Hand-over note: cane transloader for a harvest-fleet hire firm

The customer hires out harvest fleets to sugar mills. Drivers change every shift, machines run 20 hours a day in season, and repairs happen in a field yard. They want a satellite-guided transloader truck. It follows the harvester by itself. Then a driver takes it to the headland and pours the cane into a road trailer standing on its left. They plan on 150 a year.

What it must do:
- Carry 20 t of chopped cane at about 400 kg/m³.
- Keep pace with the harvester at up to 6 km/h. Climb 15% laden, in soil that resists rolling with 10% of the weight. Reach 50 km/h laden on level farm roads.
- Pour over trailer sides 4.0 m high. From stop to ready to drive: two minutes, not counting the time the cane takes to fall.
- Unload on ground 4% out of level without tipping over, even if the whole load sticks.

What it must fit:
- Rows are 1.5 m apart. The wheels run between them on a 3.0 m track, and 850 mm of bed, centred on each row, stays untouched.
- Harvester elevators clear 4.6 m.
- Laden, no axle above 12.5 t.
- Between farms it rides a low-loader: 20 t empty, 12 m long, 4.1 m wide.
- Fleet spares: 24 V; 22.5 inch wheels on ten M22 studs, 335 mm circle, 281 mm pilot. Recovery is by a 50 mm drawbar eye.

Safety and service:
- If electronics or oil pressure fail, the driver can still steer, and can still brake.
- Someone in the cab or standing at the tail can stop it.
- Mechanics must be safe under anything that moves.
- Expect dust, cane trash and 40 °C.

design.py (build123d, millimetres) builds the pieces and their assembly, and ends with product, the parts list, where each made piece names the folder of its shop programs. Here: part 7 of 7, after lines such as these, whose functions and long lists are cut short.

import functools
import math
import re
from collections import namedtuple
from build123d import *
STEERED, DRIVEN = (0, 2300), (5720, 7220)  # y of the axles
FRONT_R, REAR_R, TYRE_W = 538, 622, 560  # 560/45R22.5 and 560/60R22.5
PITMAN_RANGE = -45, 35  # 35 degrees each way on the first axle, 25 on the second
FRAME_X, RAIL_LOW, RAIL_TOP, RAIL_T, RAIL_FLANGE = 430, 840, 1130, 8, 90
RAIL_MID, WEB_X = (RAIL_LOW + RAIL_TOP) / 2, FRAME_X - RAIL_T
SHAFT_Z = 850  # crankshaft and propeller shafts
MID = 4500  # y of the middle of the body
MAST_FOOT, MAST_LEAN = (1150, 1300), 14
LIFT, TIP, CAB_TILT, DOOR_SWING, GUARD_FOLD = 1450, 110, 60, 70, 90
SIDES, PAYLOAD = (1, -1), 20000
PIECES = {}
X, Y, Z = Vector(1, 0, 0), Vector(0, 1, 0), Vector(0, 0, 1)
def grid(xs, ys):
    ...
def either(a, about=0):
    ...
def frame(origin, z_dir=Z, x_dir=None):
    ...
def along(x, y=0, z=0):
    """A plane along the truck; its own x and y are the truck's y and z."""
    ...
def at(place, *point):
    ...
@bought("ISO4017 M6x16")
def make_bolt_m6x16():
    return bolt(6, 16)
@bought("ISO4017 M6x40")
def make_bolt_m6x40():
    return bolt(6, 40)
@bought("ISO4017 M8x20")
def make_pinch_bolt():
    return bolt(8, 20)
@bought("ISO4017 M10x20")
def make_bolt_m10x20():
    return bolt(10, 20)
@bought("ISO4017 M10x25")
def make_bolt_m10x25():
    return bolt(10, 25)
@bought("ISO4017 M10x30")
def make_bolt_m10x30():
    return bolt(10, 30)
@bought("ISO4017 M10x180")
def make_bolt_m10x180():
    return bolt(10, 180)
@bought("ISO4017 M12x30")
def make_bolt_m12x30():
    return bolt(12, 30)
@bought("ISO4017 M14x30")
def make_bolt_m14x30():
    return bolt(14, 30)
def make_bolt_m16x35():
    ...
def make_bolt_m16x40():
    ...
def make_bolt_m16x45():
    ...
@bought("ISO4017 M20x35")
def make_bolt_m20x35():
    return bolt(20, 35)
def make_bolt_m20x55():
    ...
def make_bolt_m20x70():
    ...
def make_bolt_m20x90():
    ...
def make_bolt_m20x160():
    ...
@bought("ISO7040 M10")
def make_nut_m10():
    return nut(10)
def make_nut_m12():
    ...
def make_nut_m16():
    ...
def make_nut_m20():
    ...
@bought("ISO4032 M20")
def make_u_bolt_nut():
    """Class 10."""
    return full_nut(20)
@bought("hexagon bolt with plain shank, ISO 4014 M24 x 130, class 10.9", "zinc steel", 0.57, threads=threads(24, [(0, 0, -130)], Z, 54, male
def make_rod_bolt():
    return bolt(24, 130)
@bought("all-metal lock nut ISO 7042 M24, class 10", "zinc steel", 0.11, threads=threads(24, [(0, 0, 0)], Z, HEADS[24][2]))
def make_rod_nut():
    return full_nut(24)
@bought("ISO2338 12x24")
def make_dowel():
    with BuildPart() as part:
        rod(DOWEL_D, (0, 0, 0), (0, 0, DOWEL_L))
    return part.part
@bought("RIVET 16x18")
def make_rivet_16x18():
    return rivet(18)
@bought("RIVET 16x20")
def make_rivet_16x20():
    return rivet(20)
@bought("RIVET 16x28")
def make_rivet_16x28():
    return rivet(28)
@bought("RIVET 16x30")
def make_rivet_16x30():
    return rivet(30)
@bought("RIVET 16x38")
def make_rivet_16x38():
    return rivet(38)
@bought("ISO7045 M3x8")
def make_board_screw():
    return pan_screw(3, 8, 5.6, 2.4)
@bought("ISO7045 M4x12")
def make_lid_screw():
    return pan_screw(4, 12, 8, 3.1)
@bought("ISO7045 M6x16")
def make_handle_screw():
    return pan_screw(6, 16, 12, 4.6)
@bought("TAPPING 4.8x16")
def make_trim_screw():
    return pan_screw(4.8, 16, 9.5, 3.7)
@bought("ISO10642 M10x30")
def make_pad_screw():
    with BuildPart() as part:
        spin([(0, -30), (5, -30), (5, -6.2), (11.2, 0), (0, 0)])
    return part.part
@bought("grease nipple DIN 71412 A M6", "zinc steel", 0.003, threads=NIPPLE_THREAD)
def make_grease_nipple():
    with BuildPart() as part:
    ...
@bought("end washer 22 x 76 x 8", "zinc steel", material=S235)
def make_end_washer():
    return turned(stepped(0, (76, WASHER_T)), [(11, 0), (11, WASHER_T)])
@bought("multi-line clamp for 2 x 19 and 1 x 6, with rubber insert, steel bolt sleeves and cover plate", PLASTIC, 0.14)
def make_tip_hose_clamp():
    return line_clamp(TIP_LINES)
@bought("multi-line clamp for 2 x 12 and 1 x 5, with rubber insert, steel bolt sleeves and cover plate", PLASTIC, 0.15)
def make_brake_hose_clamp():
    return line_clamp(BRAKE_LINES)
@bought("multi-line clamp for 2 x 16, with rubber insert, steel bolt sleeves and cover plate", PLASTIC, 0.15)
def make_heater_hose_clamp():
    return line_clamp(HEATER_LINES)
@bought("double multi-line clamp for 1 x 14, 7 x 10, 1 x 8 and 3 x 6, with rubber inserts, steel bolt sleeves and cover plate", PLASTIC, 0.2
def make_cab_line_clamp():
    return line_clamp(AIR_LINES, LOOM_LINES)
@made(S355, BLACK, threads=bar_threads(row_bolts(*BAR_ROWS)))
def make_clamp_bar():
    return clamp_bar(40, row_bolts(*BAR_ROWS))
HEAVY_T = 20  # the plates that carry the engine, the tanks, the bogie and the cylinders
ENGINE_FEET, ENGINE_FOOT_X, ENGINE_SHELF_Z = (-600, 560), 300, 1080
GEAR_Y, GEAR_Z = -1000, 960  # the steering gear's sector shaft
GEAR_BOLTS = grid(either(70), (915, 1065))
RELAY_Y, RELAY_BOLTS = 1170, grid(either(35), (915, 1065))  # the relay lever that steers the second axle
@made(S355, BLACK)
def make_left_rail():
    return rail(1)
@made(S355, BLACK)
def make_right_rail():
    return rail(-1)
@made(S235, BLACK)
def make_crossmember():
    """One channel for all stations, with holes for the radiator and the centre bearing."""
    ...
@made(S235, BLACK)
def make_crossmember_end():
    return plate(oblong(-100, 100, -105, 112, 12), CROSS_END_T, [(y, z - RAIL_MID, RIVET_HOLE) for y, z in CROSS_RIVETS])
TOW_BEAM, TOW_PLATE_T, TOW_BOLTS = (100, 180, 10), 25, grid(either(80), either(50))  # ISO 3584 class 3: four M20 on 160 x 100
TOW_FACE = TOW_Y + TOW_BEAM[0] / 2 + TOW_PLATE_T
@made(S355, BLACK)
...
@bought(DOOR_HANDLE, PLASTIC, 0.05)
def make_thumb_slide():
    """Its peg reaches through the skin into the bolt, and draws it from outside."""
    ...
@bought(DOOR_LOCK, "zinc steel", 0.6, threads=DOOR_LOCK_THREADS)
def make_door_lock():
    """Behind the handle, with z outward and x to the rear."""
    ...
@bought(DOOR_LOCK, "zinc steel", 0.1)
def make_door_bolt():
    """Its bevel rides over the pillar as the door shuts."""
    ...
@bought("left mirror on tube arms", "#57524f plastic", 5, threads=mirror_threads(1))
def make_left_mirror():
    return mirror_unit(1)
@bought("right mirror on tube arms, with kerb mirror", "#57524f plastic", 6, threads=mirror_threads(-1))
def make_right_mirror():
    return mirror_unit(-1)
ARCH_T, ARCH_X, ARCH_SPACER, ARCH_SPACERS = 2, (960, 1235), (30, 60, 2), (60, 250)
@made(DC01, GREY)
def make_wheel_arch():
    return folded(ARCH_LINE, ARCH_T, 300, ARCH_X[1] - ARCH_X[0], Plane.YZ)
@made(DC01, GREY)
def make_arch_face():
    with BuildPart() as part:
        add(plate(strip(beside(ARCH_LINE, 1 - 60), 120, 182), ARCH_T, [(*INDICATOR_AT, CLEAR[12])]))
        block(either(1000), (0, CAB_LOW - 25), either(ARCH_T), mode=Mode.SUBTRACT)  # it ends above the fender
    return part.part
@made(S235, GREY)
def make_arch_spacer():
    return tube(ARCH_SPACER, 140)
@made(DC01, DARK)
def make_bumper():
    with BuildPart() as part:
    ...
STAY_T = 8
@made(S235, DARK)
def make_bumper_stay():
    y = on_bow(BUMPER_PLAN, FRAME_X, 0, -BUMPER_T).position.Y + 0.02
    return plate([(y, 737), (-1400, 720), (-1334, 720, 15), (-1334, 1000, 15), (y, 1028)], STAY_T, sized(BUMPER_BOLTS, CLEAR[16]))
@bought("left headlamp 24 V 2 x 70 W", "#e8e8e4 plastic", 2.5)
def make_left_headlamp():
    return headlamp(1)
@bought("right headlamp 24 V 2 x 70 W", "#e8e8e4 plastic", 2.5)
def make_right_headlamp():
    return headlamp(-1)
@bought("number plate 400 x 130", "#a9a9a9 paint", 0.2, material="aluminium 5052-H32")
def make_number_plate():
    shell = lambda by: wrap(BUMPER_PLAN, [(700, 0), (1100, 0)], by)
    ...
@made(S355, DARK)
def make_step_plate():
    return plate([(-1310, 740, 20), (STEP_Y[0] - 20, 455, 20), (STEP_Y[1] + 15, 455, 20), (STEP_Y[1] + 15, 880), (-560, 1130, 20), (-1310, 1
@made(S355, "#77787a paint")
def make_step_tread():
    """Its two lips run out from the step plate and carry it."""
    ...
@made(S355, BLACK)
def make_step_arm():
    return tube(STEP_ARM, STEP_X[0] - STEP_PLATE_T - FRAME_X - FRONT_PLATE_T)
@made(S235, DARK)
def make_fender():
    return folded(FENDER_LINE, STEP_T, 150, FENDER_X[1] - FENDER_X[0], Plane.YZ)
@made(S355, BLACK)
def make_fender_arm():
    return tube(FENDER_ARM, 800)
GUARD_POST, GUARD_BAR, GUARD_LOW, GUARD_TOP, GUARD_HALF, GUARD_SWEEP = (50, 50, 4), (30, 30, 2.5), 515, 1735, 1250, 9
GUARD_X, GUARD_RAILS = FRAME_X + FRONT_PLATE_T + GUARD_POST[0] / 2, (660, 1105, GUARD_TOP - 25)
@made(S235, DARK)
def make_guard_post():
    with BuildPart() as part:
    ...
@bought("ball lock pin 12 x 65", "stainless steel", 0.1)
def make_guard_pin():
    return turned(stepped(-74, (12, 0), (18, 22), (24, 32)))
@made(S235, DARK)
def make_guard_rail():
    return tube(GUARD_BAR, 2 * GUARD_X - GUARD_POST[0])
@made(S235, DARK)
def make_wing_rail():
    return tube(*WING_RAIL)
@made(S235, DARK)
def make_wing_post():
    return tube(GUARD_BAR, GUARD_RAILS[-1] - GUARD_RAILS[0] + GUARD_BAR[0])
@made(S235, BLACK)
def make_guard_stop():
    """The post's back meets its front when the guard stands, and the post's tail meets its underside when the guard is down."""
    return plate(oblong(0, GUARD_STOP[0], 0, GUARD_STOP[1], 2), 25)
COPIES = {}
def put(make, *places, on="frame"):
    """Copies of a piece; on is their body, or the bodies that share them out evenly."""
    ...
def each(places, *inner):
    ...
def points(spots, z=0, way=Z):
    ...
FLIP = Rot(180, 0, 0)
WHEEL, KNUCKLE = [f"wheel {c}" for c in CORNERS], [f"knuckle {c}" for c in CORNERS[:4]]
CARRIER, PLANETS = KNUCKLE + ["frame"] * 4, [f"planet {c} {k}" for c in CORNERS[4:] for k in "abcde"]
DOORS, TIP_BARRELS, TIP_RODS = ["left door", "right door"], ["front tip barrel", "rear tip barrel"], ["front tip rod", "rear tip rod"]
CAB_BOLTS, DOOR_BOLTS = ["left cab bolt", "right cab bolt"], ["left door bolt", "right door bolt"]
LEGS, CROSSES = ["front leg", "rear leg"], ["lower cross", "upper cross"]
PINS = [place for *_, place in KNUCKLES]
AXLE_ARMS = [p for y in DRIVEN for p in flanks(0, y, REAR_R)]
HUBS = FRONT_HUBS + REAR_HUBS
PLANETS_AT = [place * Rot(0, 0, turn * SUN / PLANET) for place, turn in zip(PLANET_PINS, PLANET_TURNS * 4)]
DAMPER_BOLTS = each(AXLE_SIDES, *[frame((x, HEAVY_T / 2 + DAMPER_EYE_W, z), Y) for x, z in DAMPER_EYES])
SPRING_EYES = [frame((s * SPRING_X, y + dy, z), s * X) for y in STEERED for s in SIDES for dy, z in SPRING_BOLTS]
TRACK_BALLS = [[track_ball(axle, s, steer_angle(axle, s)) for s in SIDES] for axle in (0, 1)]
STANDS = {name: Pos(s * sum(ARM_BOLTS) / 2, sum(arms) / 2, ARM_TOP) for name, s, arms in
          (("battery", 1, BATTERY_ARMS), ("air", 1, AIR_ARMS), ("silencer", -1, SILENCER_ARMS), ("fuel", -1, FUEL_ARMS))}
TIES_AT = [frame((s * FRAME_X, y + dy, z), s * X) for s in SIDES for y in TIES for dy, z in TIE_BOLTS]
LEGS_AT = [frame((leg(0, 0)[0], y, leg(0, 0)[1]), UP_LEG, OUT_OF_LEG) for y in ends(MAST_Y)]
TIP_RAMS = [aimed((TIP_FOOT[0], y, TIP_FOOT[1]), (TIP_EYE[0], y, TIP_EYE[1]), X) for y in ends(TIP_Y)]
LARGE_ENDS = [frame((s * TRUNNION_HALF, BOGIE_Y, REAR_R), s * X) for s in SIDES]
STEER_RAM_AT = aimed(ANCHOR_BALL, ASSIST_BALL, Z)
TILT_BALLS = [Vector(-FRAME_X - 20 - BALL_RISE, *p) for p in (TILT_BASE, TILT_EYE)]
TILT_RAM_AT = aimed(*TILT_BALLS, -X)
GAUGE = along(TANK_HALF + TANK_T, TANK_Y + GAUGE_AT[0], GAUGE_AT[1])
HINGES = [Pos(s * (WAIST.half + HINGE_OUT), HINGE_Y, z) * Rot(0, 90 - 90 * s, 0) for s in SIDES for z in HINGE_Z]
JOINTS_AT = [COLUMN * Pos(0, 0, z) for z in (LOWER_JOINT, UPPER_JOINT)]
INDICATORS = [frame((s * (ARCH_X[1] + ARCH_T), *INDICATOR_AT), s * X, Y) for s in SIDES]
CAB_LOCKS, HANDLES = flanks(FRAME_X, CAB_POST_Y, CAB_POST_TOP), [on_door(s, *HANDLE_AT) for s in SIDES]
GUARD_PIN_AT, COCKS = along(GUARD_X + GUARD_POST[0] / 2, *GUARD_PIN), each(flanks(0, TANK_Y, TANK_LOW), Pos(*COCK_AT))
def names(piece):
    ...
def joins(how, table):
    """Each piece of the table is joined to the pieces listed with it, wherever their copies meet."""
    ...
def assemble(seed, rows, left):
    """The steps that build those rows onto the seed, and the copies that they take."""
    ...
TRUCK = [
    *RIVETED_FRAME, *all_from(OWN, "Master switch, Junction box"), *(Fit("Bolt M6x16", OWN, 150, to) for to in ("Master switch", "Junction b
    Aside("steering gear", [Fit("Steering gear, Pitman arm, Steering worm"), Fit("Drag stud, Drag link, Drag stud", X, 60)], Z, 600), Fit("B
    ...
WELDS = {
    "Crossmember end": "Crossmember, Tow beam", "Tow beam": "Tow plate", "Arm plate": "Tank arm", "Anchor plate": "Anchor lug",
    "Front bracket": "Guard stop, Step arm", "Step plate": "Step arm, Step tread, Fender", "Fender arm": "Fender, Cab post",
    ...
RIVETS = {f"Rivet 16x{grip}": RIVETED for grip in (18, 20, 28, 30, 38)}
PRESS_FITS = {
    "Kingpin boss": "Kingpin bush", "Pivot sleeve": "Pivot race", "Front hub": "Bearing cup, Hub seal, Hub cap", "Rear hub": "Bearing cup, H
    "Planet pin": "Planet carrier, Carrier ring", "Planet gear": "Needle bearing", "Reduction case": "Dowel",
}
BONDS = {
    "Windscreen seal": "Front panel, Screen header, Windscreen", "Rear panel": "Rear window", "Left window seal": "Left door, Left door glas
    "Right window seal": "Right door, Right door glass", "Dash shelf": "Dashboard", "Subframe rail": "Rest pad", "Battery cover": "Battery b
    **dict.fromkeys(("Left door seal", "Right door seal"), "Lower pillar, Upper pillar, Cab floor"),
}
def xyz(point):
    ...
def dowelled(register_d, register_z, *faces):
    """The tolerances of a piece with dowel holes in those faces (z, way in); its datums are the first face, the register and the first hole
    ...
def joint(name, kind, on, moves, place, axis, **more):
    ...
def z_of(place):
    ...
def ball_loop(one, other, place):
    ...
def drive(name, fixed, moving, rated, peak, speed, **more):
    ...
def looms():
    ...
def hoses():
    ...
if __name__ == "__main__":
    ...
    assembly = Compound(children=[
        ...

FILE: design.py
        *put(make_nut_m12, *each([STANDS["battery"]], *points(BOX_HOLES, 2 * BOX_T)), *each([GAUGE], *points(GAUGE_STUDS, -TANK_T, -Z)),
            *points(ROOF_LAMPS + ANTENNAS, ROOF_Z - SKIN, -Z), *each(INDICATORS, Pos(0, 0, -ARCH_T) * FLIP), on=["frame"] * 6 + ["cab"] * 7),  # Nut M12
        *put(make_bolt_m16x35, *each(HUBS, *points(BRAKE_BOLTS, BRAKE_SEAT + 10)),
            *[frame((WEB_X, y + dy, z), -X) for y, pattern in ((GEAR_Y, GEAR_BOLTS), (RELAY_Y, RELAY_BOLTS)) for dy, z in pattern], on=CARRIER + ["frame"]),  # Bolt M16x35
        *put(make_bolt_m16x40, *each(TIES_AT, Pos(0, 0, 10)), *points(grid(either(ENGINE_FOOT_X), ENGINE_FEET), ENGINE_SHELF_Z - HEAVY_T, -Z)),  # Bolt M16x40
        *put(make_bolt_m16x45, *[frame((s * (FRAME_X + FRONT_PLATE_T), *p), s * X) for s in SIDES for p in BUMPER_BOLTS]),  # Bolt M16x45
        *put(make_nut_m16, *each(TIES_AT, Pos(0, 0, -RAIL_T) * FLIP), *[frame((s * (FRAME_X - STAY_T), *p), -s * X) for s in SIDES for p in BUMPER_BOLTS]),  # Nut M16
        *put(make_bolt_m20x55, *[frame((s * (FRAME_X + FRONT_PLATE_T), *CAB_PIVOT), s * X) for s in SIDES],
            *[frame((x, TOW_FACE + COUPLING_T, RAIL_MID + z), Y) for x, z in TOW_BOLTS],
            *DAMPER_BOLTS, *each(LARGE_ENDS, Pos(0, 0, TRUNNION_WASHER_T))),  # Bolt M20x55
        *put(make_bolt_m20x70, *each(AXLE_ARMS, *[along(HEAD_X + ARM_FLANGE_T, *p) for p in AXLE_BOLTS])),  # Bolt M20x70
        *put(make_bolt_m20x90, *[frame((s * (GUARD_X + GUARD_POST[0] / 2), *GUARD_PIVOT), s * X) for s in SIDES]),  # Bolt M20x90
        *put(make_bolt_m20x160, *each(SPRING_EYES, Pos(0, 0, HANGER_W / 2))),  # Bolt M20x160
        *put(make_nut_m20, *each(SPRING_EYES, Pos(0, 0, -HANGER_W / 2) * FLIP),
            *[frame((s * (HINGE_LUG_X - HINGE_LUG_T - CAB_PLAY), *CAB_PIVOT), -s * X) for s in SIDES], *[frame((s * FRAME_X, *GUARD_PIVOT), -s * X) for s in SIDES]),  # Nut M20
    ])

    bodies = {"frame": []}
    for copy in (c for copies in COPIES.values() for c in copies if c.body != "frame"):
        bodies.setdefault(copy.body, []).append(copy.name)
    pivot, heads = Vector(PIVOT[0], MID, PIVOT[1]), list(zip((3, 4), (1, 2), DRIVEN))
    unpinned, legs_down = {"guard pin": 80}, dict.fromkeys(LEGS, LEG_REACH)
    cross_axis = at(COLUMN, 0, 1, 0) - COLUMN.position

    product = {
        "name": "Satellite-guided sugarcane transloader truck, 8x4",
        "yearly": 150,

        "pieces": PIECES,
        "bodies": bodies,
        "joins": [*joins("weld", WELDS), *[[*pair, "weld"] for pair in zip(names("Bin floor"), names("Bin wall"))],
                  *joins("stake", RIVETS), *joins("press", PRESS_FITS), *joins("glue", BONDS), *joins("rests", {"Battery": "Battery tray", "Safety pin": "Pin holder"}),
                  ["Steering yoke-1", "Steering worm-1", "clamp"]],
        # The springs' travel (50 to the bump stops) is left out: the axles stand on the frame at their laden height
        "joints": [
            joint("steering", "hinge", "frame", "pitman arm", SECTOR.position, X, range=list(PITMAN_RANGE)),
            joint("steering worm", "hinge", "frame", "steering worm", COLUMN.position, z_of(COLUMN)),
            joint("drag link", "ball", "pitman arm", "drag link", LEVER_BALLS[0], Y),
            joint("relay rod", "ball", "pitman arm", "relay rod", RELAY_BALLS[0], RELAY_BALLS[1] - RELAY_BALLS[0]),
            joint("relay lever", "hinge", "frame", "relay lever", at(RELAY, 560, 0, 0), X),
            joint("rear drag link", "ball", "relay lever", "rear drag link", LEVER_BALLS[1], Y),
            *[joint(body, "hinge", "frame", body, pin.position, Z) for body, pin in zip(KNUCKLE, PINS)],
            *[joint(f"track rod {k + 1}", "ball", KNUCKLE[2 * k], f"track rod {k + 1}", balls[0], X) for k, balls in enumerate(TRACK_BALLS)],
            joint("steering barrel", "ball", "frame", "steering barrel", ANCHOR_BALL, z_of(STEER_RAM_AT)),
            joint("steering rod", "slide", "steering barrel", "steering rod", ANCHOR_BALL, z_of(STEER_RAM_AT)),
            *[joint(body, "hinge", on, body, hub.position, z_of(hub) * side) for body, on, hub, side in zip(WHEEL, CARRIER, HUBS, SIDES * 4)],
            joint("propeller shaft", "hinge", "frame", "propeller shaft", (0, OUTPUT_END, SHAFT_Z), Y),
            *[joint(f"pinion {axle}", "hinge", "frame", f"pinion {axle}", (0, y - 300, REAR_R), Y) for axle, _, y in heads],
            *[joint(f"shafts {axle}", "hinge", "frame", f"shafts {axle}", (0, y, REAR_R), X) for axle, _, y in heads],
            *[joint(body, "hinge", WHEEL[4 + k // PLANET_COUNT], body, at(place, 0, 0, (TEETH_FROM + TEETH_TO) / 2), X) for k, (body, place) in enumerate(zip(PLANETS, PLANETS_AT))],
            *[joint(body, "slide", "frame", body, at(place, 0, 0, sum(LEG_SLEEVE) / 2), -UP_LEG, range=[0, LEG_REACH]) for body, place in zip(LEGS, LEGS_AT)],
            joint("lift", "slide", "frame", "carriage", (MAST_FOOT[0], MID, MAST_FOOT[1]), UP_MAST, range=[0, LIFT], after=legs_down),
            joint("tip", "hinge", "carriage", "bin", pivot, Y, range=[0, TIP], after={**legs_down, "lift": LIFT}),
            *[joint(body, "hinge", "carriage", body, ram.position, Y) for body, ram in zip(TIP_BARRELS, TIP_RAMS)],
            *[joint(body, "slide", on, body, ram.position, z_of(ram)) for body, on, ram in zip(TIP_RODS, TIP_BARRELS, TIP_RAMS)],
            joint("guard pin", "slide", "frame", "guard pin", GUARD_PIN_AT.position, X, range=[0, unpinned["guard pin"]], loose=True),
            joint("guard", "hinge", "frame", "guard", (0, *GUARD_PIVOT), X, range=[0, GUARD_FOLD], after=unpinned, holds_by=["Guard pin-1", "Guard post-1"]),
            *[joint(body, "slide", "frame", body, at(lock, -100, 0, LOCK_Z), -s * X, range=[0, LOCK_STROKE], holds_by=[f"Cab lock-{k}", f"Cab bolt-{k}"])
              for k, s, body, lock in zip((1, 2), SIDES, CAB_BOLTS, CAB_LOCKS)],
            joint("cab tilt", "hinge", "frame", "cab", (0, *CAB_PIVOT), X, range=[0, CAB_TILT], after={**unpinned, "guard": GUARD_FOLD, **dict.fromkeys(CAB_BOLTS, LOCK_STROKE)}),
            joint("tilt barrel", "ball", "frame", "tilt barrel", TILT_BALLS[0], z_of(TILT_RAM_AT)),
            joint("tilt rod", "slide", "tilt barrel", "tilt rod", TILT_BALLS[0], z_of(TILT_RAM_AT)),
            joint("steering wheel", "hinge", "cab", "steering wheel", at(COLUMN, 0, 0, WHEEL_Z - 135), z_of(COLUMN)),
            joint(CROSSES[0], "hinge", "steering worm", CROSSES[0], JOINTS_AT[0].position, X),
            joint("steering tube", "hinge", CROSSES[0], "steering tube", JOINTS_AT[0].position, cross_axis),
            joint("steering shaft", "slide", "steering tube", "steering shaft", at(COLUMN, 0, 0, UPPER_JOINT - 120), z_of(COLUMN)),
            joint(CROSSES[1], "hinge", "steering shaft", CROSSES[1], JOINTS_AT[1].position, cross_axis),
            *[joint(door, "hinge", "cab", door, HINGES[2 * k].position, -s * Z, range=[0, DOOR_SWING], after={DOOR_BOLTS[k]: BOLT_STROKE},
                    holds_by=[f"Hinge leaf-{2 * k + 1}", f"Hinge strap-{2 * k + 1}"]) for k, (s, door) in enumerate(zip(SIDES, DOORS))],
            *[joint(body, "slide", door, body, at(handle, 100, 0, BOLT_Z), -Y, range=[0, BOLT_STROKE], holds_by=[f"Door lock-{k}", f"Door bolt-{k}"])
              for k, body, door, handle in zip((1, 2), DOOR_BOLTS, DOORS, HANDLES)],
        ],
        "loops": [
            ball_loop("drag link", KNUCKLE[0], ARM_BALLS[0]), ball_loop("relay rod", "relay lever", RELAY_BALLS[1]), ball_loop("rear drag link", KNUCKLE[2], ARM_BALLS[1]),
            ball_loop("steering rod", KNUCKLE[2], ASSIST_BALL), ball_loop("tilt rod", "cab", TILT_BALLS[1]),
            *[{"between": [CROSSES[1], "steering wheel"], "at": xyz(at(JOINTS_AT[1], x, 0, 0)), "axis": [1, 0, 0]} for x in either((FORK_GAP + FORK[0]) / 2)],
            *[ball_loop(f"track rod {k + 1}", KNUCKLE[2 * k + 1], balls[1]) for k, balls in enumerate(TRACK_BALLS)],
            *[{"between": [body, "bin"], "at": xyz((TIP_EYE[0], y, TIP_EYE[1])), "axis": [0, 1, 0]} for body, y in zip(TIP_RODS, ends(TIP_Y))],
        ],
        "couples": [
            {"follows": "steering worm", "drive": "steering", "ratio": 20, "between": ["Steering worm-1", "Pitman arm-1"], "unit": True},
            *[{"follows": f"pinion {axle}", "drive": "propeller shaft", "ratio": -1, "between": [f"Bevel pinion-{k}", f"Input shaft-{k}"], "unit": True} for axle, k, _ in heads],
            *[{"follows": f"shafts {axle}", "drive": f"pinion {axle}", "ratio": 1 / BEVEL_RATIO, "between": [f"Crown wheel-{k}", f"Bevel pinion-{k}"], "unit": True} for axle, k, _ in heads],
            *[{"follows": body, "drive": f"shafts {3 + k // 2}", "ratio": 1 / HUB_RATIO, "between": [f"Planet gear-{PLANET_COUNT * k + 1}", f"Sun gear-{k + 1}"], "planet": True}
              for k, body in enumerate(WHEEL[4:])],
            *[{"follows": body, "drive": WHEEL[4 + k // PLANET_COUNT], "ratio": -RING / PLANET, "between": [f"Planet gear-{k + 1}", f"Ring gear-{k // PLANET_COUNT + 1}"], "planet": True}
              for k, body in enumerate(PLANETS)],
        ],
        "stops": [
            {"joint": "guard", "at": 0, "between": ["Guard post-1", "Guard stop-1"]}, {"joint": "guard", "at": GUARD_FOLD, "between": ["Guard post-1", "Guard stop-1"]},
            *[{"joint": door, "at": DOOR_SWING, "between": [f"{door.capitalize()}-1", f"Hinge leaf-{2 * k + 1}"]} for k, door in enumerate(DOORS)],
            *[{"joint": body, "at": end, "between": [f"{piece} bolt-{k}", f"{piece} lock-{k}"]}
              for piece, bolts, stroke in (("Cab", CAB_BOLTS, LOCK_STROKE), ("Door", DOOR_BOLTS, BOLT_STROKE)) for k, body in enumerate(bolts, 1) for end in (0, stroke)],
        ],
        "rolls": {"along": [0, -1, 0], "wheels": [list(pair) for pair in zip(WHEEL, names("Front tyre") + names("Rear tyre"))], "driven_by": WHEEL[4]},
        # Lift and tip are the sums of two cylinders at 180 bar and 100 l/min; the tip's are those at its start, and its lever is longest where the load's is.
        # The controller lifts and tips only at a standstill, on its legs, and stops both when the truck leans more than 3 degrees; it lets the truck drive only with the legs stowed.
        "drives": [
            # The torques are first gear's: 11.7:1 turns the engine's 1200 Nm into 14000, and its 228 kW keep up 12000 to 1080 degrees a second (6.7 km/h), which covers loading.
            # The speed is a road gear's (56 km/h), in which the same 228 kW give 1450 Nm: full torque and full speed never come together.
            drive("propeller shaft", "Gearbox-1", "Gearbox output-1", 12000, 14000, 9000, brake=True),  # the gears inside the unit aren't drawn, and its brakes are those of the wheels
            drive("steering", "Steering gear-1", "Pitman arm-1", 6500, 8000, 20),  # the second axle's cylinder, fed from the gear's own valve, adds 8 kNm at its knuckle
            *[drive(body, f"Leg sleeve-{k}", f"Leg ram-{k}", 155000, 170000, 85, brake=True) for k, body in enumerate(LEGS, 1)],
            drive("lift", "Lift barrel-1", "Lift rod-1", 390000, 440000, 65, brake=True),
            drive("tip", "Tip barrel-1", "Tip rod-1", 475000, 500000, 3.4, brake=True),
            drive("cab tilt", "Tilt barrel-1", "Tilt rod-1", 15000, 20000, 1, brake=True),  # pumped by hand, not moved by the controller
        ],
        "tools": [{"on": "Bin floor-1", "at": [-135, MID, 2970], "payload_kg": PAYLOAD}],
        # 24 V from two 12 V 170 Ah batteries in series, with an earth strap to the left rail. The master switch feeds the starter and the 80 A alternator
        # (400 A fuse, 70 mm2) and the cab's fuse box (50 A fuse, two cores of 10 mm2), which feeds the stop button, the controller and the lamps.
        # The two stop buttons (cab and tail) lie in series, and none of their three contacts works through the controller. The first cuts the 24 V of the valve board: the spools
        # centre, and the counterbalance and check valves hold bin and legs. The second cuts the autopilot valve, and leaves both axles to the steering wheel. The third cuts
        # the engine's drive enable (it falls to idle and the clutch opens) and the parking valve's solenoid, which vents the spring brakes.
        # Valve board: 5 V 0.1 A for its logic, six 1.2 A low-side drivers for the leg, lift and tip solenoids, and the bin switch's input, all by the rail loom.
        # The cylinders' switches work relays in the valve block's terminal box, in series with the solenoids: lift up only with both legs loaded, tip only with both lift cylinders
        # right out, lift down only with both tipping cylinders right in, legs up only with the lift down. Their transducers report height, angle and load by CAN.
        # Navigation controller (24 V 2 A): RS-485 to the valve board, CAN to the engine, the display, the cylinders and the brake modulator, 2 A through the stop buttons to the
        # autopilot valve, 5 V to the antennas, the accelerator, the column's encoder and the two angle sensors. The fuse box also feeds the wiper motors and the blower.
        # The rail loom also carries the cores of the tail lamps, the rear stop button, the modulator and the sensors; it is drawn from the valve board's gland only
        # Oil: tank, cock, pump (100 l/min), valve block (180 bar), cylinders, filter; the engine's own steering pump feeds the steering gear and through it the assist cylinder.
        # Air: compressor, then a reservoir (10 bar) each for the front circuit, the rear circuit and the spring brakes. The foot valve works the two circuits' relay valves,
        # and the parking valve the spring brakes', by air alone; the modulator can only add to them. Each brake has a service line, a spring brake line and a speed sensor's lead.
        # The air lines to the axles' locks and the take-off, the refrigerant lines, the charge-air pipes and the fuel's return are left out
        "cables": looms() + hoses(),
        "order": assemble(COPIES["Left rail"][0], TRUCK, {c.name for copies in COPIES.values() for c in copies})[0],
        "carries": [{"on": names("Bin floor"), "newtons": 9.81 * PAYLOAD}, {"on": ["Seat-1"], "newtons": 1000}],
        # The dowel holes of hub, case and carrier are reamed last, through one bushed jig that centres on the spigot or its bore, so that any three go together
        "tolerances": {
            "Rear hub": dowelled(CASE_BORE - SPIGOT_PLAY, (HUB_FACE + SPIGOT_END) / 2, (HUB_FACE, -1)),
            "Reduction case": dowelled(CASE_BORE, (HUB_FACE + COVER_SEAT) / 2, (HUB_FACE, 1), (COVER_SEAT, -1)),
            "Planet carrier": dowelled(CASE_BORE - SPIGOT_PLAY, (CAGE_TO + COVER_SEAT) / 2, (COVER_SEAT, 1)),
        },
        "spec": {"grams": 18e6, "volts": 24},
        "show": [
            {"move": {"steering": -32}, "seconds": 0.7},
            {"move": {"steering": -PITMAN_SWING}, "seconds": 0.5},
            {"move": {"propeller shaft": -2200}, "seconds": 1.3},
            {"move": legs_down, "seconds": 0.5},
            {"move": {"lift": LIFT}, "seconds": 1},
            {"move": {"tip": TIP}, "seconds": 1.5},
            {"move": {"tip": 0}, "seconds": 1},
            {"move": {"lift": 0}, "seconds": 0.7},
            {"move": dict.fromkeys(LEGS, 0), "seconds": 0.4},
        ],
    }
